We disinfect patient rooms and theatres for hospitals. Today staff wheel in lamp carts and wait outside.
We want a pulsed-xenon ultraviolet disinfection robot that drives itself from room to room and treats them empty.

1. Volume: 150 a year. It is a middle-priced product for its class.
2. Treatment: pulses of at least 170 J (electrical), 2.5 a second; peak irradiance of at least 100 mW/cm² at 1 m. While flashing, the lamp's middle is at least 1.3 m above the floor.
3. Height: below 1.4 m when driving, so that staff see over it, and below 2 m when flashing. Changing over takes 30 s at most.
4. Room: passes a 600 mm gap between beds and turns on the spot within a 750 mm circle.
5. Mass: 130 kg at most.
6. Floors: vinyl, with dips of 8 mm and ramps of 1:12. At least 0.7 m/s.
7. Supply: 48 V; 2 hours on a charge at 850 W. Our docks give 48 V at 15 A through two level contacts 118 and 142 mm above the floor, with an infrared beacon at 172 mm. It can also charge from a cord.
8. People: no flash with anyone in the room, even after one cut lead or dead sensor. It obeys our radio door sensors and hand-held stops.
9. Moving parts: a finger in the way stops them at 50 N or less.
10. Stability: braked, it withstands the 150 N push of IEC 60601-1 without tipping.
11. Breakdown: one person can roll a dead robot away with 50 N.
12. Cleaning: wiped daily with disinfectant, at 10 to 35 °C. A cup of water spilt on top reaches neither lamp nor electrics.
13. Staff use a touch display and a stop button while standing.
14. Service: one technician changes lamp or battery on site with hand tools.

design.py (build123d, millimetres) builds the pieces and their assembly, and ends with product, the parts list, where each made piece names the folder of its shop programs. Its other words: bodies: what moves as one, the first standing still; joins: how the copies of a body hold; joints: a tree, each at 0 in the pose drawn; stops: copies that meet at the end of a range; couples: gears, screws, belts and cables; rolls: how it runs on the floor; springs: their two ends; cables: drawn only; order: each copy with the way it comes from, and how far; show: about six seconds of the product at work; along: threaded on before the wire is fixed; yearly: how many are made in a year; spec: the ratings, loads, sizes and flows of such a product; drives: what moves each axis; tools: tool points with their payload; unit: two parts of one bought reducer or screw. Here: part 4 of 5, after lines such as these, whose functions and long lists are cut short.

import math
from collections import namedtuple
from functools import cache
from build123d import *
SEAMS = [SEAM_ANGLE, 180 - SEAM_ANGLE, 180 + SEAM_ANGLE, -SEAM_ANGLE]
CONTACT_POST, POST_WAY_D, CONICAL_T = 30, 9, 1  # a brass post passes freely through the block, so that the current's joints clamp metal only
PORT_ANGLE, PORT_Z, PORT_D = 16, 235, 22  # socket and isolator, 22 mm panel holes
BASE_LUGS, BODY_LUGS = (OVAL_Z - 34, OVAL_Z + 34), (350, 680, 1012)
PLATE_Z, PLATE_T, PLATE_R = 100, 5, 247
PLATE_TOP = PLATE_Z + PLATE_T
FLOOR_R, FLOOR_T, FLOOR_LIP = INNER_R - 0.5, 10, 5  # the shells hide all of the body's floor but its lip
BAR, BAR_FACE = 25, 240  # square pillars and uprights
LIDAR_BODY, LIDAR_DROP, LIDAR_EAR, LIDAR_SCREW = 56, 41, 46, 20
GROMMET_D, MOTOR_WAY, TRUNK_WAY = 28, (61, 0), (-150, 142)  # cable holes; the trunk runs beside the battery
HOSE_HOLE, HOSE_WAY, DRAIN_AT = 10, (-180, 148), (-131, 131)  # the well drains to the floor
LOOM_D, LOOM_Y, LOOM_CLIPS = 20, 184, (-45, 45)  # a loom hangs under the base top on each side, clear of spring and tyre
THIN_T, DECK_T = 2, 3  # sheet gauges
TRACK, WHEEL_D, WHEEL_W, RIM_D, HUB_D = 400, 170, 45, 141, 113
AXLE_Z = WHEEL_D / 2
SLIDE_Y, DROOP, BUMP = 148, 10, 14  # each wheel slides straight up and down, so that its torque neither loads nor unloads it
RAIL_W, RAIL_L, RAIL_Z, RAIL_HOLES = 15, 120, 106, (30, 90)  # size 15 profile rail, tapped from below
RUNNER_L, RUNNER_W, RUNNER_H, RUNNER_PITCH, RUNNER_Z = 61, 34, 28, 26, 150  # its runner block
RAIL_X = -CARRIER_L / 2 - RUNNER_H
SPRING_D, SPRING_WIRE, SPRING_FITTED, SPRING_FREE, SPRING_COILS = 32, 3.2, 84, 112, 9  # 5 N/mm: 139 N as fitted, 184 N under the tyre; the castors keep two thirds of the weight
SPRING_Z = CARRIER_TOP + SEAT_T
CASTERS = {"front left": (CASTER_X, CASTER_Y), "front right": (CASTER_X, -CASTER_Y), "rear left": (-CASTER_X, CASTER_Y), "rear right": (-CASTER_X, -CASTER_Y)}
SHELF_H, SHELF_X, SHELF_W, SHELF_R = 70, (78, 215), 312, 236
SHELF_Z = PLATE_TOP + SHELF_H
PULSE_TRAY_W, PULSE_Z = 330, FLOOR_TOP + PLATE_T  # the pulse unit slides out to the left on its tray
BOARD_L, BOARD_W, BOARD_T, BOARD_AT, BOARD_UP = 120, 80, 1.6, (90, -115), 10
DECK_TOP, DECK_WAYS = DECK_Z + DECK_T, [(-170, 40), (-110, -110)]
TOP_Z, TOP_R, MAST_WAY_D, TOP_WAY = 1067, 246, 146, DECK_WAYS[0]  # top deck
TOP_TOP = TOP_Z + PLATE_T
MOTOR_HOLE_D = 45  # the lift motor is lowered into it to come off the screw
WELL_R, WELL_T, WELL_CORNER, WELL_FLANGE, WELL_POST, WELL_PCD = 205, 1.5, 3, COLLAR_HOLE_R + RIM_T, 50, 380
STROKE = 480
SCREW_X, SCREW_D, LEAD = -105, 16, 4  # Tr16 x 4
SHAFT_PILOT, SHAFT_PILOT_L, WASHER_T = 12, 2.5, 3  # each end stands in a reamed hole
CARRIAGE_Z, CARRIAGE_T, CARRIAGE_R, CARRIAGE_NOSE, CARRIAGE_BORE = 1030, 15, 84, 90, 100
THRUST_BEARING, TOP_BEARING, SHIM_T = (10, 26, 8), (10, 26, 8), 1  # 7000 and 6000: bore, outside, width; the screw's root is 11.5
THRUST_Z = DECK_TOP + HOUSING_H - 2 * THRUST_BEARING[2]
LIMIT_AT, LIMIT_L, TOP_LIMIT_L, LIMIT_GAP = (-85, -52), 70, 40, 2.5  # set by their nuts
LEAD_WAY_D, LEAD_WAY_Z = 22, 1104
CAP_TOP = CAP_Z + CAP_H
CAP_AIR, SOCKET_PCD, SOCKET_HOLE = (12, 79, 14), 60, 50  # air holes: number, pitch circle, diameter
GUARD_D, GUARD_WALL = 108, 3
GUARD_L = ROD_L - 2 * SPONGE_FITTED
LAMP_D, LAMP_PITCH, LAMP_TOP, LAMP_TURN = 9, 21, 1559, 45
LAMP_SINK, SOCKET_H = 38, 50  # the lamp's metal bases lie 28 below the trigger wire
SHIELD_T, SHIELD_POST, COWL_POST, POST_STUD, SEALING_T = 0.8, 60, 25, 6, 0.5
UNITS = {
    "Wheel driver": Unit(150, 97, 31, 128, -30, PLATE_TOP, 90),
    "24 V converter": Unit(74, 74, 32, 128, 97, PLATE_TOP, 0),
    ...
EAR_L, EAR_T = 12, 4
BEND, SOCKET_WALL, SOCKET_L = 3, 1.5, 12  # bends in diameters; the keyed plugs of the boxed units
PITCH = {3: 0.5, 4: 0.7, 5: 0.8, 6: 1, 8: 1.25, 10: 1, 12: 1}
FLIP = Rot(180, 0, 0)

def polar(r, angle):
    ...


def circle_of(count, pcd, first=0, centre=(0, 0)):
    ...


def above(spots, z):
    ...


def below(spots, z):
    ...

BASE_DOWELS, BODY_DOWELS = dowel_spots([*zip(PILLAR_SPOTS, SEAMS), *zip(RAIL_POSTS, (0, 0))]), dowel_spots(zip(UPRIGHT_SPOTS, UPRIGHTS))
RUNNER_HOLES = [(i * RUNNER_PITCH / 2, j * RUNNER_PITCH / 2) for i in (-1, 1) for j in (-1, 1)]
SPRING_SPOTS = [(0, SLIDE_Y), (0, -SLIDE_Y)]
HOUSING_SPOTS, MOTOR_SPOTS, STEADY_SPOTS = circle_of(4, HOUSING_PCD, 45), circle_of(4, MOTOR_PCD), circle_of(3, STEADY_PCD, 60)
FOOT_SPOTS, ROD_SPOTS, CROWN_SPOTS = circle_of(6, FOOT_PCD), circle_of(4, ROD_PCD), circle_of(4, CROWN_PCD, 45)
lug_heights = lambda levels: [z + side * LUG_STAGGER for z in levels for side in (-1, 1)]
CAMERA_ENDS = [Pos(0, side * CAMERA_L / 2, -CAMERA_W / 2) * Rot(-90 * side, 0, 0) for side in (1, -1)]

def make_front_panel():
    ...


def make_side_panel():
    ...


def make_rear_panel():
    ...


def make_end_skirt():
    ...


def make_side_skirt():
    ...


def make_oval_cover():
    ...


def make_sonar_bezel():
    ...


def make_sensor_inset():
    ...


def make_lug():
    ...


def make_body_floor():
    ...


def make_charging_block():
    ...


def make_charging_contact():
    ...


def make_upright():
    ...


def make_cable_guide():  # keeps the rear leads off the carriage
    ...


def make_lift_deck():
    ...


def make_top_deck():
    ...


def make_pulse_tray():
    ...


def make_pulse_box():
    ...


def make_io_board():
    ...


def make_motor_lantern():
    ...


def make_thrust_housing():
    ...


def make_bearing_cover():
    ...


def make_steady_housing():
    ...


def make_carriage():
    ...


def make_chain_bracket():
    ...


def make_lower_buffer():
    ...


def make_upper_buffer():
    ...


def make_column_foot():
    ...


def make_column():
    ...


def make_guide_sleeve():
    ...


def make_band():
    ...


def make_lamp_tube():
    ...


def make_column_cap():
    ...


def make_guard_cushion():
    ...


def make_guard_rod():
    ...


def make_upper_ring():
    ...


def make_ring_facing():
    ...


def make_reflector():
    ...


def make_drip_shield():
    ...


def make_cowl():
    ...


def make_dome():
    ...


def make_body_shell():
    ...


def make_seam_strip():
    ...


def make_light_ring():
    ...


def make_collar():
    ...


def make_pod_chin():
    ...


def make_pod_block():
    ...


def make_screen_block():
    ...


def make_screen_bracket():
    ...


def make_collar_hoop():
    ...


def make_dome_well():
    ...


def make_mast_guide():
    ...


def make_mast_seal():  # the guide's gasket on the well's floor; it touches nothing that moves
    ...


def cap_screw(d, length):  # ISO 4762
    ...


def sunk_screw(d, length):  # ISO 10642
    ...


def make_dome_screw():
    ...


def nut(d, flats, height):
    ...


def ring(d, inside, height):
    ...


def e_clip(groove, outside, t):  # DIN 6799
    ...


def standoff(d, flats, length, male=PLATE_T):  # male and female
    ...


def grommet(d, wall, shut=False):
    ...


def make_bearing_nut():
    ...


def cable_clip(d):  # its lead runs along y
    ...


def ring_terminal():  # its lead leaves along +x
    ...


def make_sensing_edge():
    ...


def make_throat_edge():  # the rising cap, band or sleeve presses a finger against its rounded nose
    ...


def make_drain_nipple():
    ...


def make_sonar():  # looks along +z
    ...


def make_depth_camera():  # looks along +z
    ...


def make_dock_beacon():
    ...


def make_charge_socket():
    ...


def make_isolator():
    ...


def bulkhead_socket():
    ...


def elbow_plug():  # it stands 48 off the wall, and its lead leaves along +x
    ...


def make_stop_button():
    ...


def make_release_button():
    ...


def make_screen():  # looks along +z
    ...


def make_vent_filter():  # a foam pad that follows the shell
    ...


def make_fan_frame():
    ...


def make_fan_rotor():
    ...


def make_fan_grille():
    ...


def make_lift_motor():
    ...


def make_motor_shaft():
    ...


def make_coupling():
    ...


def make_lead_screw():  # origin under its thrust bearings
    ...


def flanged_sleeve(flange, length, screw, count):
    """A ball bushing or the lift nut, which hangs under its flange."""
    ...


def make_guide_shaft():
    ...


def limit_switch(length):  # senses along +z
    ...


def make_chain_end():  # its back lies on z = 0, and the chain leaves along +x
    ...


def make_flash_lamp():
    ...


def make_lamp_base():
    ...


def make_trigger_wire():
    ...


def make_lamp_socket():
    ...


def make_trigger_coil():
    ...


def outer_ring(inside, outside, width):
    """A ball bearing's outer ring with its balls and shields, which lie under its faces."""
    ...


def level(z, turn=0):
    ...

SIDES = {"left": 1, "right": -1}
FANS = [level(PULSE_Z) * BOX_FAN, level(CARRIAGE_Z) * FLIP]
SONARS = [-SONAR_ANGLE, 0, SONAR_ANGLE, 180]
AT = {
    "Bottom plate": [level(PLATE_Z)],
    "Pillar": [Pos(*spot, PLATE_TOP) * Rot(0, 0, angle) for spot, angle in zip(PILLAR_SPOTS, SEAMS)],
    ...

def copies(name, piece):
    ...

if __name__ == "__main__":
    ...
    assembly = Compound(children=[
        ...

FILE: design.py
        *copies("Charging block", make_charging_block()),  # Charging block
        *copies("Block screw", cap_screw(6, 20)),  # Block screw
        *copies("Charging contact", make_charging_contact()),  # Charging contact
        *copies("Contact screw", cap_screw(4, 28)),  # Contact screw
        *copies("Contact post", standoff(4, 7, CONTACT_POST)),  # Contact post
        *copies("Contact terminal", ring_terminal()),  # Contact terminal
        *copies("Terminal washer", ring(9, 4.3, CONICAL_T)),  # Terminal washer
        *copies("Terminal screw", cap_screw(4, 8)),  # Terminal screw
        *copies("Dock beacon", make_dock_beacon()),  # Dock beacon
        *copies("Beacon screw", cap_screw(4, 12)),  # Beacon screw
        *copies("Grommet", grommet(GROMMET_D, PLATE_T)),  # Grommet
        *copies("Deck grommet", grommet(GROMMET_D, DECK_T)),  # Deck grommet
        *copies("Floor grommet", grommet(GROMMET_D, FLOOR_T)),  # Floor grommet
        *copies("Blanking plug", grommet(MOTOR_HOLE_D, FLOOR_T, True)),  # Blanking plug
        *copies("Cable clip", cable_clip(7)),  # Cable clip
        *copies("Bundle clip", cable_clip(12)),  # Bundle clip
        *copies("Loom clip", cable_clip(LOOM_D)),  # Loom clip
        *copies("Clip screw", cap_screw(4, 6)),  # Clip screw
        *copies("Cable guide", make_cable_guide()),  # Cable guide
        *copies("Guide screw", cap_screw(4, 10)),  # Guide screw
        *copies("Earth terminal", ring_terminal()),  # Earth terminal
        *copies("Earth screw", cap_screw(4, 6)),  # Earth screw
        *copies("Front panel", make_front_panel()),  # Front panel
        *copies("Side panel", make_side_panel()),  # Side panel
        *copies("Rear panel", make_rear_panel()),  # Rear panel
        *copies("End skirt", make_end_skirt()),  # End skirt
        *copies("Side skirt", make_side_skirt()),  # Side skirt
        *copies("Oval cover", make_oval_cover()),  # Oval cover
        *copies("Lug", make_lug()),  # Lug
        *copies("Lug screw", cap_screw(4, 8)),  # Lug screw
        *copies("Magnet", ring(8, 0, 3)),  # Magnet
        *copies("Sonar bezel", make_sonar_bezel()),  # Sonar bezel
        *copies("Sonar", make_sonar()),  # Sonar
        *copies("Sensor inset", make_sensor_inset()),  # Sensor inset
        *copies("Depth camera", make_depth_camera()),  # Depth camera
        *copies("Camera screw", cap_screw(3, 8)),  # Camera screw
        *copies("Charge socket", make_charge_socket()),  # Charge socket
        *copies("Isolator", make_isolator()),  # Isolator
        *copies("Stop button", make_stop_button()),  # Stop button
        *copies("Release button", make_release_button()),  # Release button
        *copies("Panel nut", nut(PORT_D, 27, 4)),  # Panel nut
        *copies("Body floor", make_body_floor()),  # Body floor
        *copies("Upright", make_upright()),  # Upright
        *copies("Floor screw", sunk_screw(6, 20)),  # Floor screw
        *copies("Pulse tray", make_pulse_tray()),  # Pulse tray
        *copies("Tray screw", cap_screw(5, 14)),  # Tray screw
        *copies("Supply socket", bulkhead_socket()),  # Supply socket
        *copies("Lamp outlet", bulkhead_socket()),  # Lamp outlet
        *copies("Supply plug", elbow_plug()),  # Supply plug
        *copies("Lamp plug", elbow_plug()),  # Lamp plug
        *copies("Pulse box", make_pulse_box()),  # Pulse box
        *copies("Box screw", cap_screw(4, 6)),  # Box screw
        *copies("Fan frame", make_fan_frame()),  # Fan frame
        *copies("Fan rotor", make_fan_rotor()),  # Fan rotor
        *copies("Fan grille", make_fan_grille()),  # Fan grille
        *copies("Fan screw", cap_screw(4, 45)),  # Fan screw
        *copies("Lift deck", make_lift_deck()),  # Lift deck
        *copies("Deck screw", cap_screw(5, 10)),  # Deck screw
        *copies("Board standoff", ring(4.2, 3, BOARD_UP)),  # Board standoff
        *copies("IO board", make_io_board()),  # IO board
        *copies("Board screw", cap_screw(3, 6)),  # Board screw
        *copies("Lift motor", make_lift_motor()),  # Lift motor
        *copies("Lift motor shaft", make_motor_shaft()),  # Lift motor shaft
        *copies("Motor lantern", make_motor_lantern()),  # Motor lantern
        *copies("Motor screw", cap_screw(4, 12)),  # Motor screw
        *copies("Coupling", make_coupling()),  # Coupling
        *copies("Thrust housing", make_thrust_housing()),  # Thrust housing
        *copies("Thrust bearing inner", ring(15.1, THRUST_BEARING[0], THRUST_BEARING[2])),  # Thrust bearing inner
        *copies("Thrust bearing outer", outer_ring(15.5, *THRUST_BEARING[1:])),  # Thrust bearing outer
        *copies("Bearing cover", make_bearing_cover()),  # Bearing cover
        *copies("Housing screw", cap_screw(5, 40)),  # Housing screw
        *copies("Lead screw", make_lead_screw()),  # Lead screw
        *copies("Screw washer", ring(16, THRUST_BEARING[0], SHIM_T)),  # Screw washer
        *copies("Bearing nut", make_bearing_nut()),  # Bearing nut
        *copies("Lock nut", nut(12, 18, 6)),  # Lock nut
        *copies("Steady housing", make_steady_housing()),  # Steady housing
        *copies("Steady screw", cap_screw(4, 16)),  # Steady screw
        *copies("Top bearing inner", ring(15.1, TOP_BEARING[0], TOP_BEARING[2])),  # Top bearing inner
        *copies("Top bearing outer", outer_ring(15.5, *TOP_BEARING[1:])),  # Top bearing outer
        *copies("Screw clip", e_clip(8, 16, 1)),  # Screw clip
        *copies("Guide shaft", make_guide_shaft()),  # Guide shaft
        *copies("Shaft screw", cap_screw(6, 16)),  # Shaft screw
        *copies("Shaft washer", ring(17, 6.4, WASHER_T)),  # Shaft washer
        *copies("Lower buffer", make_lower_buffer()),  # Lower buffer
        *copies("Upper buffer", make_upper_buffer()),  # Upper buffer
        *copies("Limit switch", limit_switch(LIMIT_L)),  # Limit switch
        *copies("Top limit switch", limit_switch(TOP_LIMIT_L)),  # Top limit switch
        *copies("Chain end", make_chain_end()),  # Chain end
        *copies("Chain screw", cap_screw(4, 10)),  # Chain screw
        *copies("Chain bracket", make_chain_bracket()),  # Chain bracket
        *copies("Chain end screw", cap_screw(4, 6)),  # Chain end screw
        *copies("Carriage", make_carriage()),  # Carriage
        *copies("Ball bushing", flanged_sleeve(6, 70, 4, 4)),  # Ball bushing

        *copies("Bushing screw", cap_screw(4, 16)),  # Bushing screw
        *copies("Lift nut", flanged_sleeve(12, 44, 5, 6)),  # Lift nut
        *copies("Nut screw", cap_screw(5, 25)),  # Nut screw
        *copies("Column foot", make_column_foot()),  # Column foot
        *copies("Foot screw", cap_screw(5, 20)),  # Foot screw
        *copies("Column", make_column()),  # Column
        *copies("Lead grommet", grommet(LEAD_WAY_D, 4.8)),  # Lead grommet
        *copies("Guide sleeve", make_guide_sleeve()),  # Guide sleeve
        *copies("Sleeve screw", sunk_screw(3, 12)),  # Sleeve screw
        *copies("Band", make_band()),  # Band
        *copies("Lamp tube", make_lamp_tube()),  # Lamp tube
        *copies("Column cap", make_column_cap()),  # Column cap
        *copies("Column screw", sunk_screw(3, 10)),  # Column screw
        *copies("Lamp socket", make_lamp_socket()),  # Lamp socket
        *copies("Socket screw", cap_screw(4, 12)),  # Socket screw
        *copies("Trigger coil", make_trigger_coil()),  # Trigger coil
        *copies("Flash lamp", make_flash_lamp()),  # Flash lamp
        *copies("Lamp base", make_lamp_base()),  # Lamp base
        *copies("Trigger wire", make_trigger_wire()),  # Trigger wire
        *copies("Guard", ring(GUARD_D, GUARD_D - 2 * GUARD_WALL, GUARD_L)),  # Guard
        *copies("Guard cushion", make_guard_cushion()),  # Guard cushion
        *copies("Guard rod", make_guard_rod()),  # Guard rod
        *copies("Rod screw", sunk_screw(3, 16)),  # Rod screw
        *copies("Upper ring", make_upper_ring()),  # Upper ring
        *copies("Reflector", make_reflector()),  # Reflector
        *copies("Reflector screw", cap_screw(3, 14)),  # Reflector screw
        *copies("Ring facing", make_ring_facing()),  # Ring facing
        *copies("Facing nut", nut(3, 5.5, 1.5)),  # Facing nut
        *copies("Shield post", standoff(3, 5.5, SHIELD_POST, POST_STUD)),  # Shield post
        *copies("Drip shield", make_drip_shield()),  # Drip shield
        *copies("Cowl post", standoff(3, 5.5, COWL_POST, POST_STUD)),  # Cowl post
        *copies("Cowl", make_cowl()),  # Cowl
        *copies("Cowl washer", ring(7, 3.2, SEALING_T)),  # Cowl washer
        *copies("Cowl screw", cap_screw(3, 6)),  # Cowl screw
        *copies("Dome", make_dome()),  # Dome
        *copies("Dome screw", make_dome_screw()),  # Dome screw
        *copies("Top deck", make_top_deck()),  # Top deck
        *copies("Top deck screw", cap_screw(6, 16)),  # Top deck screw
        *copies("LED strip", ring(2 * TOP_R - 1, 2 * BAR_FACE + 2, 12)),  # LED strip
        *copies("Well post", standoff(8, 13, WELL_POST)),  # Well post
        *copies("Dome well", make_dome_well()),  # Dome well
        *copies("Well screw", cap_screw(8, 12)),  # Well screw
        *copies("Mast seal", make_mast_seal()),  # Mast seal
        *copies("Mast guide", make_mast_guide()),  # Mast guide
        *copies("Mast guide screw", cap_screw(4, 12)),  # Mast guide screw
        *copies("Throat edge", make_throat_edge()),  # Throat edge
        *copies("Drain nipple", make_drain_nipple()),  # Drain nipple
        *copies("Drain nut", nut(HOSE_HOLE, 16, 5)),  # Drain nut
        *copies("Collar hoop", make_collar_hoop()),  # Collar hoop
        *copies("Hoop screw", cap_screw(4, 10)),  # Hoop screw
        *copies("Sensing edge", make_sensing_edge()),  # Sensing edge
        *copies("Collar", make_collar()),  # Collar
        *copies("Pod chin", make_pod_chin()),  # Pod chin
        *copies("Pod block", make_pod_block()),  # Pod block
        *copies("Chin screw", sunk_screw(3, 12)),  # Chin screw
        *copies("Screen", make_screen()),  # Screen
        *copies("Screen block", make_screen_block()),  # Screen block
        *copies("Screen bracket", make_screen_bracket()),  # Screen bracket
        *copies("Screen screw", cap_screw(3, 10)),  # Screen screw
        *copies("Light ring", make_light_ring()),  # Light ring
        *copies("Body shell", make_body_shell()),  # Body shell
        *copies("Vent filter", make_vent_filter()),  # Vent filter
        *copies("Seam strip", make_seam_strip()),  # Seam strip
    ])


# ---- Words for the product's description
def xyz(v):
    return [round(c, 3) for c in v]


def axis_of(at):
    return xyz(Plane(at).z_dir)


def named(piece, *numbers):
    """Those copies of a piece, or all of them."""
    return [f"{piece}-{k}" for k in numbers or range(1, len(AT[piece]) + 1)]


def every(*pieces):
    return [copy for piece in pieces for copy in named(piece)]


def place_of(copy):
    piece, _, number = copy.rpartition("-")
    return AT[piece][int(number) - 1]


def standing_at(piece, z):
    return [copy for copy in named(piece) if abs(place_of(copy).position.Z - z) < 0.01]


def tap(d, at, depth, pitch=None):
    return {"male": False, "d": d, "pitch": pitch or PITCH[d], "from": xyz(at.position), "to": xyz((at * Pos(0, 0, -depth)).position)}


def stud(d, z0, z1, pitch=None):
    return {"male": True, "d": d, "pitch": pitch or PITCH[d], "from": [0, 0, z0], "to": [0, 0, z1]}


def standoff_threads(d, length, male=PLATE_T):
    return [stud(d, 0, -male), tap(d, level(length), 2 * d)]


UP, DOWN = [0, 0, 1], [0, 0, -1]


def put(things, way=UP, travel=60):
    return [{"put": [things] if isinstance(things, str) else things, "from": xyz(way), "travel": travel}]


def fit(things, travel=30, sign=1):
    """Steps that bring copies in along their own axes, those that are parallel together."""
    ways = {}
    for copy in things:
        ways.setdefault(tuple(sign * c + 0.0 for c in axis_of(place_of(copy))), []).append(copy)
    return [step for way, some in ways.items() for step in put(some, way, travel)]


def group(name, first, *steps, way=UP, travel=60):
    """A sub-assembly that is built aside on its first piece, and then brought in."""
    return [{"group": name, "steps": [{"put": [first] if isinstance(first, str) else first}, *[step for some in steps for step in some]]}, *put("@" + name, way, travel)]


def outward(angle, sign=1):
    return [*polar(sign, angle), 0]


def hub_motor(k):
    return [f"{piece}-{k}" for piece in ("Hub stator", "Hub brake", "Hub rotor", "Hub cover", "Tyre")] + named("Hub bearing", 2 * k - 1, 2 * k)


def suspension(k, name, side):
    return [*group(f"{name} suspension", f"Rail post-{k}",
                   put([f"Rail-{k}", f"Runner-{k}"], outward(0)), fit(named("Rail screw", 2 * k - 1, 2 * k), 35), put(f"Wheel carrier-{k}", outward(0)),
                   fit(named("Runner screw", *range(4 * k - 3, 4 * k + 1)), 55), fit([f"Stop pin-{k}"]), put(f"Spring seat-{k}"), put(f"Seat screw-{k}")),
            *fit([f"Pillar screw-{4 + k}"]), *put(hub_motor(k), DOWN, 120), *put(f"Axle clamp-{k}", DOWN), *fit(named("Clamp screw", 2 * k - 1, 2 * k))]


def caster(k):
    """Its screws go in from below; a spanner reaches them from the side, and a socket as the wheels are swivelled away."""
    return [*put([f"Caster plate-{k}", f"Caster fork-{k}", f"Caster wheels-{k}"], DOWN),
            *[{"put": named(piece, first, first + 1), "path": [[0, 0, -9], [60 * side, 0, 0], [0, 0, -100]]}
              for first, side in ((4 * k - 3, -1), (4 * k - 1, 1)) for piece in ("Caster washer", "Caster screw")]]


# Each cover with the direction that it faces and its lugs
COVERS = {"Front panel-1": (0, (2, 4, 13, 15)), "Side panel-1": (90, (1, 3, 6, 8)), "Rear panel-1": (180, (5, 7, 10, 12)), "Side panel-2": (270, (9, 11, 14, 16)),
          "Body shell-1": (90, (17, 19, 21, 24, 26, 28)), "Body shell-2": (270, (18, 20, 22, 23, 25, 27))}
SKIRTS = {"Front panel-1": "End skirt-1", "Side panel-1": "Side skirt-1", "Rear panel-1": "End skirt-2", "Side panel-2": "Side skirt-2"}
SONAR_PANELS = ["Front panel-1"] * 3 + ["Rear panel-1"]
MAGNET_COVERS = [cover for cover in named("Oval cover") for _ in lug_heights(BASE_LUGS)] + [strip for strip in named("Seam strip") for _ in lug_heights(BODY_LUGS)]
GROMMET_WALLS = ["Bottom plate-1", "Base top-1", "Top deck-1", "Lift deck-1", "Lift deck-1", "Cable guide-1", "Body floor-1", "Body floor-1", "Column-1"]
CLINCH_SHEETS = ["Shelf-1"] * 4 + ["Lift deck-1"] * 6 + ["Pulse box-1"] * 5


def cover(copy, *fittings):
    """Its lugs are screwed to the frame first, and it is bonded to them in place, so that every hole meets its thread."""
    angle, numbers = COVERS[copy]
    skirted = put(SKIRTS[copy], outward(angle), 150) if copy in SKIRTS else []
    return group(copy.lower(), copy, skirted, *fittings, way=outward(angle), travel=280)


def sonar(k):
    return put(f"Sonar bezel-{k}", outward(SONARS[k - 1], -1), 30) + put(f"Sonar-{k}", outward(SONARS[k - 1], -1), 30)


def units_on(z):
    return put([f"{name}-1" for name, unit in UNITS.items() if unit.z == z], UP, 150) + fit(standing_at("Unit screw", z + EAR_T) + standing_at("Relay screw", z + EAR_T))


def magnetic(copy, angle):
    return group(copy.lower(), copy, put([magnet for magnet, on in zip(named("Magnet"), MAGNET_COVERS) if on == copy], outward(angle, -1), 20), way=outward(angle), travel=30)


ORDER = [
    {"put": ["Bottom plate-1"]},
    *put(named("Dowel", *range(1, 13))), *put(named("Droop stop")), *put("Battery tray-1"), *fit(named("Battery tray screw")),
    *fit(["Grommet-1"]), *fit(named("Drop sensor")), *fit(named("Drop sensor screw")), *fit(named("Bundle clip", 1, 2)), *fit(named("Clip screw", 1, 2)),
    *put(named("Pillar")), *fit(named("Pillar screw", 1, 2, 3, 4)),
    *[step for k in range(1, 5) for step in caster(k)], *[step for k, (name, side) in enumerate(SIDES.items(), 1) for step in suspension(k, name, side)],
    *units_on(PLATE_TOP), *fit(named("Shelf post")), *group("shelf", "Shelf-1", fit(named("Clinch nut", 1, 2, 3, 4))), *fit(named("Shelf screw")), *units_on(SHELF_Z + THIN_T),
    *put(named("Wheel spring")),
    *group("base top", "Base top-1",  # it is pressed down on both springs while its screws go in
           put(every("Slot post", "Rear post")), fit(named("Post screw")), fit(["Grommet-2"]),
           put(named("Spring post"), DOWN), fit(named("Base top screw", 7, 8)), put(every("Bump stop", "Battery buffer", "Loom clip"), DOWN), fit(named("Clip screw", 7, 8, 9, 10)),
           group("lidar", "Lidar bracket-1", put("Lidar-1"), fit(named("Lidar screw")), way=DOWN), fit(named("Bracket screw")), travel=150),
    *fit(named("Base top screw", *range(1, 7))), *put("Battery-1", outward(180), 330),
    *group("battery bar", "Battery bar-1", put("Battery pad-1", outward(0)), way=outward(180)), *fit(named("Bar screw")),
    *group("dock", "Charging block-1", fit(named("Charging contact")), fit(named("Contact screw"), 35), fit(named("Contact post"), 35),
           fit(named("Contact terminal")), fit(named("Terminal washer")), fit(named("Terminal screw")), put("Dock beacon-1"), fit(named("Beacon screw")), way=outward(180)), *fit(named("Block screw")),
    *group("body frame", "Body floor-1", put(named("Dowel", *range(13, 21))), put(named("Upright")), fit(named("Floor screw", 1, 2, 3, 4)), fit(["Floor grommet-1", "Blanking plug-1"])),
    *fit(named("Floor screw", 5, 6, 7, 8)),
    *group("lift deck", "Lift deck-1",
           put(named("Board standoff"), DOWN, 20), fit(named("Clinch nut", *range(5, 11))), fit(named("Deck grommet", 1, 2)), put("IO board-1"), fit(named("Board screw")), units_on(DECK_TOP),
           put("Limit switch-1"), fit(named("Lock nut", 1, 2), 70), put(named("Guide shaft")), fit(named("Shaft washer", 1, 2)), fit(named("Shaft screw", 1, 2)), put(named("Lower buffer"), UP, 590),
           put("Thrust housing-1"),
           group("screw", "Lead screw-1", put("Screw washer-1", DOWN), put(["Thrust bearing inner-2", "Thrust bearing outer-2"], DOWN), put(["Thrust bearing inner-1", "Thrust bearing outer-1"], DOWN), put("Bearing nut-1", DOWN)),
           put("Bearing cover-1", UP, 590),
           group("lift motor", ["Lift motor-1", "Lift motor shaft-1"], put("Motor lantern-1"), fit(named("Motor screw"), 55), put("Coupling-1"), way=DOWN),
           fit(named("Housing screw"), 45), travel=760),
    *fit(named("Deck screw"), 15), *fit(["Chain end-1"]), *fit(named("Chain screw", 1, 2)),
    *fit(named("Cable clip") + named("Bundle clip", 3, 4)), *fit(named("Clip screw", 3, 4, 5, 6)),
    *group("cable guide", "Cable guide-1", fit(["Deck grommet-3"]), way=outward(0), travel=20), *fit(named("Guide screw")),
    *group("pulse unit", "Pulse tray-1", units_on(PULSE_Z),
           group("pulse box", "Pulse box-1", fit(named("Clinch nut", *range(11, 16))), fit(["Supply socket-1", "Lamp outlet-1"]), fit(named("Panel nut", 5, 6)),
                 put(["Fan frame-1", "Fan rotor-1"], [0, 1, 0]), fit(["Fan grille-1"]), fit(named("Fan screw", 1, 2, 3, 4), 50), fit(["Earth terminal-1"]), fit(["Earth screw-1"]), travel=170),
           fit(named("Box screw")), way=outward(90), travel=430),
    *fit(named("Tray screw")), *fit(every("Supply plug", "Lamp plug"), 12),
    *group("carriage", "Carriage-1",
           put(named("Ball bushing"), UP, 80), fit(named("Bushing screw")), put("Lift nut-1"), fit(named("Nut screw")), put("Column foot-1"), fit(named("Foot screw")),
           put(["Fan frame-2", "Fan rotor-2"], DOWN), fit(["Fan grille-2"]), fit(named("Fan screw", 5, 6, 7, 8), 50),
           put("Chain bracket-1", outward(0)), fit(named("Chain screw", 3, 4)), fit(["Chain end-2"]), fit(named("Chain end screw")),
           fit(["Earth terminal-2"]), fit(["Earth screw-2"]), put("Column-1"), fit(["Lead grommet-1"], 15), put("Guide sleeve-1", UP, 150), fit(named("Sleeve screw"), 15),
           put("Band-1"), put("Lamp tube-1"), fit(named("Column screw", *range(1, 21)), 12), travel=120),
    *put(named("Upper buffer")),
    *group("top deck", "Top deck-1", put("LED strip-1", DOWN), fit(["Grommet-3"]), put(named("Radar"), DOWN), fit(named("Radar screw")),
           put("Top limit switch-1"), fit(named("Lock nut", 3, 4), 70), units_on(TOP_TOP), fit(named("Well post")), travel=340),
    *fit(named("Shaft washer", 3, 4)), *fit(named("Top deck screw") + named("Shaft screw", 3, 4)),
    *put("Steady housing-1"), *fit(named("Steady screw")), *put(["Top bearing inner-1", "Top bearing outer-1"]), *put("Screw clip-1", [-1, 0, 0], 40),
    *group("collar", "Collar-1",
           fit(["Screen-1"], 40, -1), fit(named("Screen block")), fit(["Screen bracket-1"]), fit(named("Screen screw"), 15), put(named("Pod block"), DOWN), put("Collar hoop-1", DOWN, 130),
           group("well", "Dome well-1", put("Mast seal-1"), put("Mast guide-1"), fit(named("Mast guide screw")), put("Throat edge-1", DOWN),
                 put("Drain nipple-1"), fit(["Drain nut-1"]), way=DOWN, travel=130),
           fit(named("Hoop screw")), put("Sensing edge-1"), put(named("Panel nut", 3, 4), DOWN, 90), fit(every("Stop button", "Release button"), 40), put("Light ring-1", DOWN),
           group("chin", "Pod chin-1", fit(["Depth camera-2"], 40, -1), fit(named("Camera screw", 3, 4), 12), way=DOWN), fit(named("Chin screw")), travel=340),
    *fit(named("Well screw")),  # the guide centres well and collar on the raised mast before these are tightened
    *group("lamp head", "Column cap-1",
           put(named("Guard rod")), fit(named("Rod screw", 1, 2, 3, 4)), put("Lamp socket-1", DOWN), fit(named("Socket screw")), put("Trigger coil-1", DOWN),
           fit(["Earth terminal-3"]), fit(["Earth screw-3"]), travel=110),
    *fit(named("Column screw", 21, 22, 23, 24), 12),
    *put(every("Flash lamp", "Lamp base", "Trigger wire")), *put("Guard cushion-1", UP, 250), *put("Guard-1", UP, 250), *put("Guard cushion-2"),
    *group("upper ring", "Upper ring-1", put("Ring facing-1", DOWN)), *fit(named("Rod screw", 5, 6, 7, 8)), *put("Reflector-1"), *fit(named("Reflector screw")),
    *[{"put": [copy], "path": [[0, 0, -10], xyz([3 * x, 3 * y, 0])]} for copy, (x, y) in zip(named("Facing nut"), CROWN_SPOTS)],
    *fit(named("Shield post")), *put("Drip shield-1"), *fit(named("Cowl post")), *put("Cowl-1"), *fit(named("Cowl washer")), *fit(named("Cowl screw")), *put("Dome-1", UP, 90), *fit(named("Dome screw"), 12),
    *[step for lug, screw in zip(named("Lug"), named("Lug screw")) for step in put(lug, axis_of(place_of(screw)), 20)], *fit(named("Lug screw")),
    *cover("Body shell-1", put("Vent filter-1", outward(90, -1))), *cover("Body shell-2", put("Vent filter-2", outward(270, -1))),
    *cover("Rear panel-1", sonar(4), fit(["Charge socket-1"]), fit(["Panel nut-1"]), fit(["Isolator-1"], 40, -1), fit(["Panel nut-2"])),
    *cover("Front panel-1", sonar(1), sonar(2), sonar(3),
           group("inset", "Sensor inset-1", fit(["Depth camera-1"], 40, -1), fit(named("Camera screw", 1, 2), 12), way=outward(0, -1))),
    *cover("Side panel-1"), *cover("Side panel-2"),  # last on and first off, so that a hand reaches the plugs of the other two
    *[step for copy, angle in zip(every("Oval cover", "Seam strip"), SEAMS + [0, 180]) for step in magnetic(copy, angle)],
]

BODIES = {
    "frame": ["Bottom plate-1"],
    "mast": [*every("Carriage", "Ball bushing", "Bushing screw", "Lift nut", "Nut screw", "Column foot", "Foot screw", "Column", "Lead grommet", "Guide sleeve", "Sleeve screw", "Band", "Lamp tube",
                    "Column cap", "Column screw", "Lamp socket", "Socket screw", "Trigger coil", "Flash lamp", "Lamp base", "Trigger wire", "Guard", "Guard cushion",
                    "Guard rod", "Rod screw", "Upper ring", "Reflector", "Reflector screw", "Ring facing", "Facing nut", "Shield post", "Drip shield", "Cowl post", "Cowl", "Cowl washer",
                    "Cowl screw", "Dome", "Dome screw", "Chain bracket", "Chain end screw"),
             "Fan frame-2", "Fan grille-2", *named("Fan screw", 5, 6, 7, 8), "Chain end-2", *named("Chain screw", 3, 4), *named("Earth terminal", 2, 3), *named("Earth screw", 2, 3)],
    "screw": every("Lead screw", "Screw washer", "Coupling", "Lift motor shaft", "Thrust bearing inner", "Top bearing inner", "Screw clip", "Bearing nut"),
    "box fan": ["Fan rotor-1"],
    "lamp fan": ["Fan rotor-2"],
}
JOINTS = [
    {"name": "lift", "type": "slide", "on": "frame", "moves": "mast", "at": [0, 0, CARRIAGE_Z], "axis": UP, "range": [-STROKE, 0]},
    {"name": "lift screw", "type": "hinge", "on": "frame", "moves": "screw", "at": [SCREW_X, 0, THRUST_Z], "axis": UP},
    {"name": "box fan", "type": "hinge", "on": "frame", "moves": "box fan", "at": xyz(FANS[0].position), "axis": axis_of(FANS[0])},
    {"name": "lamp fan", "type": "hinge", "on": "mast", "moves": "lamp fan", "at": xyz(FANS[1].position), "axis": axis_of(FANS[1])},
]
for k, (name, side) in enumerate(SIDES.items(), 1):
    BODIES[f"{name} carrier"] = [*[f"{piece}-{k}" for piece in ("Wheel carrier", "Runner", "Stop pin", "Axle clamp", "Spring seat", "Seat screw", "Hub stator", "Hub brake")],
                                 *named("Runner screw", *range(4 * k - 3, 4 * k + 1)), *named("Clamp screw", 2 * k - 1, 2 * k)]
    BODIES[f"{name} wheel"] = hub_motor(k)[2:]
    JOINTS += [{"name": f"{name} suspension", "type": "slide", "on": "frame", "moves": f"{name} carrier", "at": [RAIL_X + RAIL_W / 2, side * SLIDE_Y, RUNNER_Z], "axis": UP, "range": [-DROOP, BUMP]},
               {"name": f"{name} wheel", "type": "hinge", "on": f"{name} carrier", "moves": f"{name} wheel", "at": [0, side * TRACK / 2, AXLE_Z], "axis": [0, 1, 0]}]
for k, (name, (x, y)) in enumerate(CASTERS.items(), 1):
    BODIES[f"{name} fork"], BODIES[f"{name} caster"] = [f"Caster fork-{k}"], [f"Caster wheels-{k}"]
    axle = place_of(f"Caster wheels-{k}")
    JOINTS += [{"name": f"{name} swivel", "type": "hinge", "on": "frame", "moves": f"{name} fork", "at": [x, y, PLATE_Z], "axis": UP},
               {"name": f"{name} caster", "type": "hinge", "on": f"{name} fork", "moves": f"{name} caster", "at": xyz(axle.position), "axis": axis_of(axle)}]

# Screws in metal go in with medium threadlocker, but for those of covers, mast and earth lead; the mast's seats and countersinks are masked, so that its tubes touch bare
JOINS = [
    *[[copy, "Bottom plate-1" if k < len(BASE_DOWELS) else "Body floor-1", "press"] for k, copy in enumerate(named("Dowel"))],
    *[[f"Stop pin-{k}", f"Wheel carrier-{k}", "press"] for k in (1, 2)],
    *[[copy, "Bottom plate-1", "glue"] for copy in named("Droop stop")],
    *[[copy, "Base top-1", "glue"] for copy in named("Battery buffer")],
    *[[f"Bump stop-{k}", f"Spring post-{k}", "glue"] for k in (1, 2)],
    ["Battery pad-1", "Battery bar-1", "glue"],
    ["Supply plug-1", "Supply socket-1", "press"], ["Lamp plug-1", "Lamp outlet-1", "press"],  # pushed on, and locked by their rings
    *[[copy, wall, "snap"] for copy, wall in zip(every("Grommet", "Deck grommet", "Floor grommet", "Blanking plug", "Lead grommet"), GROMMET_WALLS)],
    *[[copy, sheet, "press"] for copy, sheet in zip(named("Clinch nut"), CLINCH_SHEETS)],
    *[[copy, "Lift deck-1", "press"] for copy in named("Board standoff")],  # self-clinching
    *[[f"{buffer}-{k}", f"Guide shaft-{k}", "press"] for buffer in ("Lower buffer", "Upper buffer") for k in (1, 2)],
    ["Coupling-1", "Lift motor shaft-1", "clamp"], ["Coupling-1", "Lead screw-1", "clamp"],
    *[[copy, "Lamp socket-1", "press"] for copy in named("Lamp base")],  # held by the socket's spring contacts, and pulled out by hand
    *[[lug, copy, "glue"] for copy, (_, numbers) in COVERS.items() for lug in named("Lug", *numbers)],  # methacrylate adhesive
    *[[skirt_copy, panel, "glue"] for panel, skirt_copy in SKIRTS.items()],
    *[[bezel, panel, "glue"] for bezel, panel in zip(named("Sonar bezel"), SONAR_PANELS)],
    *[[f"Sonar-{k}", f"Sonar bezel-{k}", "glue"] for k in range(1, 5)],
    *[[magnet, on, "glue"] for magnet, on in zip(named("Magnet"), MAGNET_COVERS)],
    *[[magnet, screw, "magnet"] for magnet, screw in zip(named("Magnet"), named("Lug screw"))],
    *[[f"Vent filter-{k}", f"Body shell-{k}", "glue"] for k in (1, 2)],  # on hook-and-loop tape, so that they peel off for washing
    *[[copy, "Collar-1", "glue"] for copy in every("Pod block", "Screen block", "Collar hoop", "Light ring")],  # methacrylate adhesive
    ["Sensor inset-1", "Front panel-1", "glue"], ["Sensing edge-1", "Dome well-1", "glue"], ["Throat edge-1", "Dome well-1", "glue"], ["LED strip-1", "Top deck-1", "glue"],
]


def rounded(body, corners, radius):
    """Points and directions along those corners, each bent to that radius."""
    corners = [Vector(corner) for corner in corners]
    ways = [(b - a).normalized() for a, b in zip(corners, corners[1:])]
    points = [(corners[0], ways[0])]
    for corner, before, after in zip(corners[1:], ways, ways[1:]):
        reach = radius * math.tan(math.radians(before.get_angle(after)) / 2)
        points += [(corner - before * reach, before), (corner + after * reach, after)]
    points.append((corners[-1], ways[-1]))
    return [[body, xyz(at), xyz(way)] for (at, way), (ahead, _) in zip(points, points[1:] + [(Vector(), None)]) if (ahead - at).length > 1]


def cable(lead):
    lengths = [rounded(body, corners, BEND * lead.d) for body, corners in (("frame", lead.corners), (lead.body, lead.beyond)) if corners]
    return {"d": lead.d, "finish": lead.finish, "through": sum(lengths, [])}


RUN = 600
S235, AL6061 = "mild steel S235", "aluminium 6061-T6"
WHITE, SILVER, BLACK, GREY, ANODISED, DARK = "#f1f1ef paint", "#b2b3b5 paint", "#161616 paint", "#7d8185 paint", "#121212 anodised aluminium", "#1c1c1c plastic"
HUB = "6.5 inch brushless hub servo motor 48 V 250 W, with Hall sensors, 1024 line encoder and a spring-applied brake of 8 N m with hand release"
SLIDE = "profile rail slide, size 15: rail 120 long, tapped M5 from below, and its runner block"
CASTER = "twin-wheel swivel castor 75 mm, polyurethane, 50 kg"
GEARMOTOR = "planetary gear motor 42 mm, 24 V 50 W, 10:1, 375 rpm, with encoder"
LEAD_SET = "lead screw Tr16 x 4 with machined ends and bronze flange nut"
FAN_NAME = "axial fan 120 x 38 with brushless motor, 24 V 10 W"
LAMP_NAME = "U-shaped xenon flash lamp, ozone-free quartz, 2 kV, 200 J a flash"

product = {
    "name": "Pulsed UV disinfection robot",
    "yearly": 150,
    "pieces": {
        "Bottom plate": {"folder": "bottom_plate", "material": S235, "finish": BLACK},
        "Pillar": {"folder": "pillar", "material": S235, "finish": "zinc steel"},
        "Pillar screw": {"bought": "ISO4762 M8x20"},
        "Dowel": {"bought": "ISO2338 3x10"},
        "Base top": {"folder": "base_top", "material": S235, "finish": BLACK},
        "Base top screw": {"bought": "ISO10642 M6x16", "finish": "blackened steel"},
        "Slot post": {"folder": "slot_post", "material": "free-cutting steel 11SMnPb30", "finish": "blackened steel"},
        "Rear post": {"folder": "rear_post", "material": "free-cutting steel 11SMnPb30", "finish": "blackened steel"},
        "Post screw": {"bought": "ISO10642 M6x16", "finish": "blackened steel"},
        "Rail post": {"folder": "rail_post", "material": AL6061, "finish": "aluminium"},
        "Rail": {"bought": SLIDE, "finish": "steel", "grams": 170, "threads": [tap(5, at, 8) for at in below([(x, 0) for x in RAIL_HOLES], 0)]},
        "Rail screw": {"bought": "ISO4762 M5x30"},
        "Runner": {"bought": SLIDE, "finish": "steel", "grams": 180, "threads": [tap(4, at, 6) for at in above(RUNNER_HOLES, RUNNER_H)]},
        "Wheel carrier": {"folder": "wheel_carrier", "material": AL6061, "finish": "aluminium"},
        "Runner screw": {"bought": "ISO4762 M4x50"},
        "Stop pin": {"bought": "ISO2338 8x40"},
        "Droop stop": {"bought": "FOOT 16x8"},
        "Axle clamp": {"folder": "axle_clamp", "material": S235, "finish": "blackened steel"},
        "Clamp screw": {"bought": "ISO4762 M6x25", "finish": "blackened steel"},
        "Spring seat": {"folder": "spring_seat", "material": AL6061, "finish": "aluminium"},
        "Seat screw": {"bought": "ISO10642 M6x25"},
        "Wheel spring": {"folder": "wheel_spring", "material": "spring steel", "finish": "spring steel"},
        "Spring post": {"folder": "spring_post", "material": AL6061, "finish": "aluminium"},
        "Bump stop": {"bought": "FOOT 16x8"},
        "Hub stator": {"bought": HUB, "finish": "steel", "grams": 1450},
        "Hub rotor": {"bought": HUB, "finish": "aluminium", "grams": 1150},
        "Hub cover": {"bought": HUB, "finish": BLACK, "grams": 180},
        "Tyre": {"bought": HUB, "finish": "black rubber", "material": "rubber", "grams": 340},
        "Hub bearing": {"bought": HUB, "finish": "steel", "grams": 40},
        "Hub brake": {"bought": HUB, "finish": "blackened steel", "grams": 650},
        "Caster plate": {"bought": CASTER, "finish": "zinc steel", "grams": 170},
        "Caster fork": {"bought": CASTER, "finish": DARK, "grams": 130},
        "Caster wheels": {"bought": CASTER, "finish": "#242424 plastic", "grams": 150},
        "Caster washer": {"bought": "ribbed safety washer for M6, 10 x 0.7", "finish": "blackened steel", "grams": 0.3},
        "Caster screw": {"bought": "ISO4017 M6x8"},
        "Battery tray": {"folder": "battery_tray", "material": S235, "finish": GREY},
        "Battery tray screw": {"bought": "ISO10642 M4x8"},
        "Battery": {"bought": "LiFePO4 battery pack 48 V 40 Ah in a steel case with handles, with BMS protection, thermistor, charge gauge on CAN and 80 A fuse", "finish": "#2a5599 paint", "grams": 20000},
        "Battery bar": {"folder": "battery_bar", "material": S235, "finish": GREY},
        "Battery pad": {"folder": "battery_pad", "material": "foam", "finish": "black foam"},
        "Bar screw": {"bought": "ISO4762 M5x8"},
        "Battery buffer": {"bought": "FOOT 16x8"},
        "Shelf post": {"bought": "hex standoff M5 x 70, male and female", "finish": "brass", "grams": 30, "threads": standoff_threads(5, SHELF_H)},
        "Shelf": {"folder": "shelf", "material": S235, "finish": "zinc steel"},
        "Shelf screw": {"bought": "ISO4762 M5x10"},
        "Wheel driver": {"bought": "two-channel hub servo driver 48 V, 2 x 15 A, 30 A peak, CAN, with two brake outputs, a 24 V forced-release input to them, and a quick-stop input for each direction", "finish": BLACK, "grams": 450},
        "24 V converter": {"bought": "DC-DC converter 48 V to 24 V 10 A", "finish": "aluminium", "grams": 300},
        "Contactor": {"bought": "DC contactor 48 V 100 A, coil 24 V 4 W", "finish": DARK, "grams": 350},
        "Fuse block": {"bought": "fuse block with negative bus: main fuse 60 A, branch fuses 25, 10 and 5 A", "finish": "#8a1f1a plastic", "grams": 180},
        "Computer": {"bought": "fanless navigation computer 12 V 25 W with inertial sensor and Wi-Fi", "finish": "#55585c paint", "grams": 1100},
        "12 V converter": {"bought": "DC-DC converter 48 V to 12 V 10 A", "finish": "aluminium", "grams": 300},
        "Capacitor charger": {"bought": "capacitor charger 48 V to 2 kV, 600 J/s, with input filter and thermal cut-out", "finish": "aluminium", "grams": 6000},
        "Pulse capacitor": {"bought": "film pulse capacitor 100 uF 2.5 kV with bleed resistor", "finish": "#9aa0a6 paint", "grams": 3800},
        "Pulse inductor": {"bought": "pulse inductor 40 uH 3 kA", "finish": "copper", "grams": 1700},
        "Dump relay": {"bought": "normally closed dump relay 5 kV with 10 kohm resistor, coil 24 V", "finish": "#d8d2c0 plastic", "grams": 450},
        "Safety relay": {"bought": "configurable safety relay 24 V, six two-channel inputs and six outputs", "finish": "#e6c11e plastic", "grams": 220},
        "Speaker": {"bought": "boxed speaker 4 ohm 3 W", "finish": DARK, "grams": 70},
        "Radar": {"bought": "24 GHz presence radar sensor 24 V, 120 degrees, whose two contacts are closed only while it sees an empty room", "finish": "#e8e8e8 plastic", "grams": 40},
        "Radar screw": {"bought": "ISO4762 M4x8"},
        "Remote stop": {"bought": "radio safety receiver 24 V for a door sensor and a hand-held stop, whose contacts open when the link is lost", "finish": "#e6c11e plastic", "grams": 90},
        "Charge relay": {"bought": "normally closed charge inlet relay 60 V 20 A, coil 12 V, with a blocking diode and a voltage sense on each of two inlets", "finish": DARK, "grams": 140},
        "Brake reserve": {"bought": "NiMH backup battery 24 V 0.8 Ah with a trickle charger for 48 V, thermistor, 2 A fuse and a switch input", "finish": "#2a5599 paint", "grams": 320},
        "Unit screw": {"bought": "ISO4762 M4x8"},
        "Relay screw": {"bought": "ISO4762 M4x10"},
        "Clinch nut": {"bought": "CLINCH M4"},
        "Lidar bracket": {"folder": "lidar_bracket", "material": "aluminium 5052-H32", "finish": "aluminium"},
        "Lidar": {"bought": "360 degree 905 nm lidar 12 V, 20 m", "finish": DARK, "grams": 190, "threads": [tap(3, at, 7) for at in below(circle_of(4, 2 * LIDAR_SCREW, 45), 0)]},
        "Lidar screw": {"bought": "ISO4762 M3x8"},
        "Bracket screw": {"bought": "ISO4762 M4x6"},
        "Drop sensor": {"bought": "infrared drop sensor 12 V, whose two contacts are closed while it sees the floor", "finish": DARK, "grams": 15},
        "Drop sensor screw": {"bought": "ISO4762 M4x8"},
        "Charging block": {"folder": "charging_block", "material": "phenolic laminate", "finish": DARK},
        "Block screw": {"bought": "ISO4762 M6x20"},
        "Charging contact": {"folder": "charging_contact", "material": "copper", "finish": "#d9a441 gold"},
        "Contact screw": {"bought": "ISO4762 M4x28"},
        "Contact post": {"bought": "brass hex standoff M4 x 30, male and female", "finish": "brass", "grams": 10, "threads": standoff_threads(4, CONTACT_POST)},
        "Contact terminal": {"bought": "crimped ring terminal M4 for 2.5 mm2, tinned copper, 27 A", "finish": "nickel", "grams": 1},
        "Terminal washer": {"bought": "conical spring washer DIN 6796 for M4, pressed flat", "finish": "zinc steel", "grams": 0.4},
        "Terminal screw": {"bought": "ISO4762 M4x8"},
        "Dock beacon": {"bought": "infrared docking receiver 12 V", "finish": "#2b1518 plastic", "grams": 35},
        "Beacon screw": {"bought": "ISO4762 M4x12"},
        "Grommet": {"bought": "cable grommet for a 28 mm hole in 5 mm plate", "finish": "black rubber", "material": "rubber", "grams": 3},
        "Deck grommet": {"bought": "cable grommet for a 28 mm hole in 3 mm sheet", "finish": "black rubber", "material": "rubber", "grams": 2},
        "Floor grommet": {"bought": "cable grommet for a 28 mm hole in 10 mm plate", "finish": "black rubber", "material": "rubber", "grams": 4},
        "Blanking plug": {"bought": "blanking grommet for a 45 mm hole", "finish": "black rubber", "material": "rubber", "grams": 12},
        "Cable clip": {"bought": "nylon P-clip for a 7 mm cable", "finish": DARK, "grams": 1},
        "Bundle clip": {"bought": "nylon P-clip for a 12 mm bundle", "finish": DARK, "grams": 1},
        "Loom clip": {"bought": "nylon P-clip for a 20 mm bundle", "finish": DARK, "grams": 3},
        "Clip screw": {"bought": "ISO4762 M4x6"},
        "Cable guide": {"folder": "cable_guide", "material": S235, "finish": "zinc steel"},
        "Guide screw": {"bought": "ISO4762 M4x10"},
        "Earth terminal": {"bought": "crimped ring terminal M4 for the earth lead, serrated", "finish": "nickel", "grams": 1},
        "Earth screw": {"bought": "ISO4762 M4x6"},
        "Front panel": {"folder": "front_panel", "material": "ABS", "finish": WHITE},
        "Side panel": {"folder": "side_panel", "material": "ABS", "finish": WHITE},
        "Rear panel": {"folder": "rear_panel", "material": "ABS", "finish": WHITE},
        "End skirt": {"folder": "end_skirt", "material": "ABS", "finish": SILVER},
        "Side skirt": {"folder": "side_skirt", "material": "ABS", "finish": SILVER},
        "Oval cover": {"folder": "oval_cover", "material": "ABS", "finish": WHITE},
        "Lug": {"folder": "lug", "material": "ABS", "finish": "white plastic"},
        "Lug screw": {"bought": "ISO4762 M4x8", "finish": "blackened steel"},
        "Magnet": {"bought": "MAGNET 8x3"},
        "Sonar bezel": {"folder": "sonar_bezel", "material": "resin", "finish": "#5c5a58 paint"},
        "Sonar": {"bought": "ultrasonic range sensor 40 kHz, two transducers", "finish": "#6e6c6a plastic", "grams": 12},
        "Sensor inset": {"folder": "sensor_inset", "material": "resin", "finish": SILVER},
        "Depth camera": {"bought": "structured-light depth camera, USB", "finish": DARK, "grams": 35, "threads": [tap(3, at, 6) for at in CAMERA_ENDS]},
        "Camera screw": {"bought": "ISO4762 M3x8"},
        "Charge socket": {"bought": "charging socket 48 V 20 A with a pilot contact, M22", "finish": "chrome", "grams": 45, "threads": [stud(PORT_D, 0, -14, 1)]},
        "Isolator": {"bought": "battery isolator switch 48 V 100 A with a removable key, M22", "finish": "#c0281e plastic", "grams": 110, "threads": [stud(PORT_D, 0, 8, 1)]},
        "Stop button": {"bought": "emergency stop switch, 22 mm, two normally closed contacts", "finish": "#c0281e plastic", "grams": 45, "threads": [stud(PORT_D, 0, -14, 1)]},
        "Release button": {"bought": "momentary push button switch, 22 mm, one normally open contact, 24 V 3 A", "finish": "#2a5599 plastic", "grams": 30, "threads": [stud(PORT_D, 0, -14, 1)]},
        "Panel nut": {"bought": "panel nut M22 x 1", "finish": DARK, "grams": 4, "threads": [tap(PORT_D, Pos(0, 0, 4), 4, 1)]},
        "Body floor": {"folder": "body_floor", "material": AL6061, "finish": BLACK},
        "Upright": {"folder": "upright", "material": AL6061, "finish": "aluminium"},
        "Floor screw": {"bought": "ISO10642 M6x20", "finish": "blackened steel"},
        "Pulse tray": {"folder": "pulse_tray", "material": AL6061, "finish": "aluminium"},
        "Tray screw": {"bought": "ISO4762 M5x14"},
        "Supply socket": {"bought": "bulkhead socket M22, 2 poles of 25 A and 6 signal poles", "finish": "nickel", "grams": 35, "threads": [stud(PORT_D, 0, -8, 1)]},
        "Lamp outlet": {"bought": "touch-proof bulkhead socket M22, 2 poles, 5 kV", "finish": "#c9601a plastic", "grams": 25, "threads": [stud(PORT_D, 0, -8, 1)]},
        "Supply plug": {"bought": "elbow plug with a locking ring, 2 poles of 25 A and 6 signal poles", "finish": "nickel", "grams": 60},
        "Lamp plug": {"bought": "touch-proof elbow plug with a locking ring, 2 poles, 5 kV", "finish": "#c9601a plastic", "grams": 45},
        "Pulse box": {"folder": "pulse_box", "material": S235, "finish": "zinc steel"},
        "Box screw": {"bought": "ISO4762 M4x6"},
        "Fan frame": {"bought": FAN_NAME, "finish": DARK, "grams": 220},
        "Fan rotor": {"bought": FAN_NAME, "finish": "#303030 plastic", "grams": 90},
        "Fan grille": {"bought": "wire finger guard for a 120 mm fan", "finish": "chrome", "grams": 35},
        "Fan screw": {"bought": "ISO4762 M4x45"},
        "Lift deck": {"folder": "lift_deck", "material": S235, "finish": GREY},
        "Deck screw": {"bought": "ISO4762 M5x10"},
        "Board standoff": {"bought": "STANDOFF M3x10"},
        "IO board": {"folder": "io_board", "material": "FR4", "finish": "green"},
        "Board screw": {"bought": "ISO4762 M3x6"},
        "Lift motor": {"bought": GEARMOTOR, "finish": "steel", "grams": 820, "threads": [tap(4, at, 8) for at in above(MOTOR_SPOTS, 0)]},
        "Lift motor shaft": {"bought": GEARMOTOR, "finish": "steel", "grams": 12},
        "Motor lantern": {"folder": "motor_lantern", "material": AL6061, "finish": "aluminium"},
        "Motor screw": {"bought": "ISO4762 M4x12"},
        "Coupling": {"bought": "jaw coupling 25 x 30, clamp hubs, bores 8 and 8", "finish": "aluminium", "grams": 35},
        "Thrust housing": {"folder": "thrust_housing", "material": AL6061, "finish": "aluminium"},
        "Thrust bearing inner": {"bought": "angular contact ball bearing 7000", "finish": "steel", "grams": 7},
        "Thrust bearing outer": {"bought": "angular contact ball bearing 7000", "finish": "steel", "grams": 15},
        "Bearing cover": {"folder": "bearing_cover", "material": S235, "finish": "zinc steel"},
        "Housing screw": {"bought": "ISO4762 M5x40"},
        "Lead screw": {"bought": LEAD_SET, "finish": "steel", "grams": 760, "threads": [stud(10, 0, -14, 0.75)]},
        "Screw washer": {"bought": "shim ring DIN 988 10 x 16 x 1", "finish": "steel", "grams": 1},
        "Bearing nut": {"bought": "self-locking bearing nut GUK M10 x 0.75, with nylon insert", "finish": "zinc steel", "grams": 10, "threads": [tap(10, level(7.6), 7.6, 0.75)]},
        "Lock nut": {"bought": "ISO4035 M12x1"},
        "Steady housing": {"folder": "steady_housing", "material": AL6061, "finish": "aluminium"},
        "Steady screw": {"bought": "ISO4762 M4x16"},
        "Top bearing inner": {"bought": "BEARING 6000"},
        "Top bearing outer": {"bought": "BEARING 6000"},
        "Screw clip": {"bought": "DIN6799 8"},
        "Guide shaft": {"bought": "hardened and ground linear shaft 16 h6 x 577, ends stepped to 12 g6 and tapped M6", "finish": "chrome", "grams": 900,
                        "threads": [tap(6, at, 20) for at in (level(-SHAFT_PILOT_L) * FLIP, level(TOP_Z - DECK_TOP + SHAFT_PILOT_L))]},
        "Shaft screw": {"bought": "ISO4762 M6x16"},
        "Shaft washer": {"bought": "thick washer DIN 7349 for M6", "finish": "zinc steel", "grams": 5},
        "Lower buffer": {"folder": "lower_buffer", "material": "rubber", "finish": "black rubber"},

        "Upper buffer": {"folder": "upper_buffer", "material": "rubber PU", "finish": "black rubber"},  # 80 Shore A: it stops the driven carriage short of the limit switch
        "Limit switch": {"bought": "inductive proximity sensor M12, 24 V, NPN open collector, 8 mm", "finish": "brass", "grams": 35, "threads": [stud(12, -6, -LIMIT_L)]},
        "Top limit switch": {"bought": "inductive proximity sensor M12, short body, 24 V, NPN open collector, 8 mm", "finish": "brass", "grams": 24, "threads": [stud(12, -6, -TOP_LIMIT_L)]},
        "Chain end": {"bought": "end bracket of a drag chain 15 x 30, R50", "finish": DARK, "grams": 8},
        "Chain screw": {"bought": "ISO4762 M4x10"},
        "Chain bracket": {"folder": "chain_bracket", "material": S235, "finish": "zinc steel"},
        "Chain end screw": {"bought": "ISO4762 M4x6"},
        "Carriage": {"folder": "carriage", "material": AL6061, "finish": "aluminium"},
        "Ball bushing": {"bought": "flanged linear ball bushing LMF16LUU", "finish": "steel", "grams": 190},
        "Bushing screw": {"bought": "ISO4762 M4x16"},
        "Lift nut": {"bought": LEAD_SET, "finish": "bronze", "grams": 250},
        "Nut screw": {"bought": "ISO4762 M5x25"},
        "Column foot": {"folder": "column_foot", "material": AL6061, "finish": ANODISED},
        "Foot screw": {"bought": "ISO4762 M5x20"},
        "Column": {"folder": "column", "material": AL6061, "finish": ANODISED},
        "Lead grommet": {"bought": "cable grommet for a 22 mm hole", "finish": "black rubber", "material": "rubber", "grams": 2},
        "Guide sleeve": {"folder": "guide_sleeve", "material": AL6061, "finish": ANODISED},
        "Sleeve screw": {"bought": "ISO10642 M3x12", "finish": "blackened steel"},
        "Band": {"folder": "band", "material": AL6061, "finish": "#262626 anodised aluminium"},
        "Lamp tube": {"folder": "lamp_tube", "material": AL6061, "finish": ANODISED},
        "Column cap": {"folder": "column_cap", "material": AL6061, "finish": ANODISED},
        "Column screw": {"bought": "ISO10642 M3x10", "finish": "blackened steel"},
        "Lamp socket": {"bought": "ceramic socket for a U flash lamp, with thermistor and flash-counting photodiode", "finish": "#ece8dc ceramic", "grams": 300, "threads": [tap(4, at, 8) for at in above(circle_of(2, SOCKET_PCD, 90), 0)] + [tap(6, level(-SOCKET_H) * FLIP, 9)]},
        "Socket screw": {"bought": "ISO4762 M4x12"},
        "Trigger coil": {"bought": "potted trigger unit 24 V to 15 kV", "finish": DARK, "grams": 110, "threads": [stud(6, 40, 47)]},
        "Flash lamp": {"bought": LAMP_NAME, "finish": "#d8d5cd ceramic", "grams": 30},
        "Lamp base": {"bought": LAMP_NAME, "finish": "nickel", "grams": 8},
        "Trigger wire": {"bought": LAMP_NAME, "finish": "#6b665e paint", "grams": 0.6},
        "Guard": {"bought": "fused quartz tube 108 x 3 x 230.5", "finish": "clear", "material": "glass", "grams": 500},
        "Guard cushion": {"folder": "guard_cushion", "material": "foam", "finish": "black foam"},
        "Guard rod": {"folder": "guard_rod", "material": "stainless steel 303", "finish": "stainless steel"},
        "Rod screw": {"bought": "ISO10642 M3x16"},
        "Upper ring": {"folder": "upper_ring", "material": AL6061, "finish": ANODISED},
        "Reflector": {"folder": "reflector", "material": "aluminium 1050-H14", "finish": "polished aluminium"},
        "Reflector screw": {"bought": "ISO4762 M3x14"},
        "Ring facing": {"folder": "ring_facing", "material": "aluminium 1050-H14", "finish": "polished aluminium"},
        "Facing nut": {"bought": "ISO4035 M3"},
        "Shield post": {"bought": "hex standoff M3 x 60, male and female", "finish": "aluminium", "grams": 4, "threads": standoff_threads(3, SHIELD_POST, POST_STUD)},
        "Drip shield": {"folder": "drip_shield", "material": "aluminium 5052-H32", "finish": "aluminium"},
        "Cowl post": {"bought": "hex standoff M3 x 25, male and female", "finish": "aluminium", "grams": 2, "threads": standoff_threads(3, COWL_POST, POST_STUD)},
        "Cowl": {"folder": "cowl", "material": "aluminium 5052-H32", "finish": "aluminium"},
        "Cowl washer": {"bought": "NYLON M3"},
        "Cowl screw": {"bought": "ISO4762 M3x6", "finish": "stainless steel"},
        "Dome": {"folder": "dome", "material": "aluminium 1050-H14", "finish": "#92bde2 paint"},
        "Dome screw": {"bought": "TAPPING 2.9x6.5", "finish": "blackened steel"},
        "Top deck": {"folder": "top_deck", "material": S235, "finish": GREY},
        "Top deck screw": {"bought": "ISO4762 M6x16"},
        "LED strip": {"bought": "side-emitting LED strip 24 V 12 W, 1.53 m, self-adhesive", "finish": "white plastic", "grams": 110},
        "Well post": {"bought": "hex standoff M8 x 50, male and female", "finish": "zinc steel", "grams": 52, "threads": standoff_threads(8, WELL_POST)},
        "Dome well": {"folder": "dome_well", "material": "stainless steel 304", "finish": "stainless steel"},
        "Well screw": {"bought": "ISO4762 M8x12"},
        "Mast seal": {"folder": "mast_seal", "material": "silicone", "finish": "black rubber"},
        "Mast guide": {"folder": "mast_guide", "material": "acetal (POM)", "finish": DARK},
        "Mast guide screw": {"bought": "ISO4762 M4x12"},
        "Throat edge": {"bought": "self-adhesive sensing edge 9 x 9, 0.48 m, trips at 15 N, 4 mm overtravel, 8.2 kohm end resistor", "finish": "#a9aaac rubber", "material": "silicone", "grams": 30},
        "Drain nipple": {"bought": "bulkhead hose nipple M10 x 1 for a 6 mm hose", "finish": "stainless steel", "grams": 8, "threads": [stud(HOSE_HOLE, 0, -10, 1)]},
        "Drain nut": {"bought": "ISO4035 M10x1"},
        "Collar hoop": {"folder": "collar_hoop", "material": "ABS", "finish": "white plastic"},
        "Hoop screw": {"bought": "ISO4762 M4x10"},
        "Sensing edge": {"bought": "self-adhesive sensing edge 9 x 13, 1.3 m, trips at 15 N, 8.2 kohm end resistor", "finish": "#a9aaac rubber", "material": "silicone", "grams": 110},
        "Collar": {"folder": "collar", "material": "ABS", "finish": SILVER},
        "Pod chin": {"folder": "pod_chin", "material": "resin", "finish": SILVER},
        "Pod block": {"folder": "pod_block", "material": "ABS", "finish": "white plastic"},
        "Chin screw": {"bought": "ISO10642 M3x12"},
        "Screen": {"bought": "7 inch touch screen 1024 x 600, 12 V, with audio output", "finish": "#45434f plastic", "grams": 320},
        "Screen block": {"folder": "screen_block", "material": "ABS", "finish": "white plastic"},
        "Screen bracket": {"folder": "screen_bracket", "material": "aluminium 5052-H32", "finish": "aluminium"},
        "Screen screw": {"bought": "ISO4762 M3x10"},
        "Light ring": {"folder": "light_ring", "material": "acrylic", "finish": "#e2e2f2 plastic"},
        "Body shell": {"folder": "body_shell", "material": "ABS", "finish": WHITE},
        "Vent filter": {"bought": "filter foam pad 5 mm, 45 ppi, cut to size", "finish": "black foam", "material": "foam", "grams": 5},
        "Seam strip": {"folder": "seam_strip", "material": "aluminium 6063-T6", "finish": "#9a9b9d aluminium"},
    },
    "bodies": BODIES,
    "joins": JOINS,
    "joints": JOINTS,
    "stops": [{"joint": f"{name} suspension", "at": end, "between": [f"{piece}-{k}" for piece in pair]}
              for k, name in enumerate(SIDES, 1) for end, pair in zip((-DROOP, BUMP), (("Stop pin", "Droop stop"), ("Spring seat", "Bump stop")))],
    "couples": [{"follows": "lift screw", "drive": "lift", "ratio": -360 / LEAD, "between": ["Lead screw-1", "Lift nut-1"], "unit": True}],
    "springs": [{"copy": f"Wheel spring-{k}", "from": [f"{name} carrier", [*spot, SPRING_Z]], "to": ["frame", [*spot, SPRING_Z + SPRING_FITTED]]} for k, (name, spot) in enumerate(zip(SIDES, SPRING_SPOTS), 1)],
    "rolls": {"along": [1, 0, 0], "wheels": [["left wheel", "Tyre-1"], ["right wheel", "Tyre-2"]]},
    "drives": [
        *[{"joint": f"{name} wheel", "by": [f"Hub stator-{k}", f"Hub rotor-{k}"], "rated": 8, "peak": 15, "speed": 540, "brake": True} for k, name in enumerate(SIDES, 1)],
        {"joint": "lift", "by": ["Lift motor-1", "Lift motor shaft-1"], "rated": 150, "peak": 400, "speed": 25},  # the screw locks itself
        *[{"joint": name, "by": [f"Fan frame-{k}", f"Fan rotor-{k}"], "rated": 0.02, "peak": 0.04, "speed": 19200} for k, name in enumerate(("box fan", "lamp fan"), 1)],
    ],
    "tools": [{"on": "Flash lamp-1", "at": [0, 0, (CAP_TOP + LAMP_TOP) / 2], "payload_kg": 0}],  # it carries nothing but its own lamp head
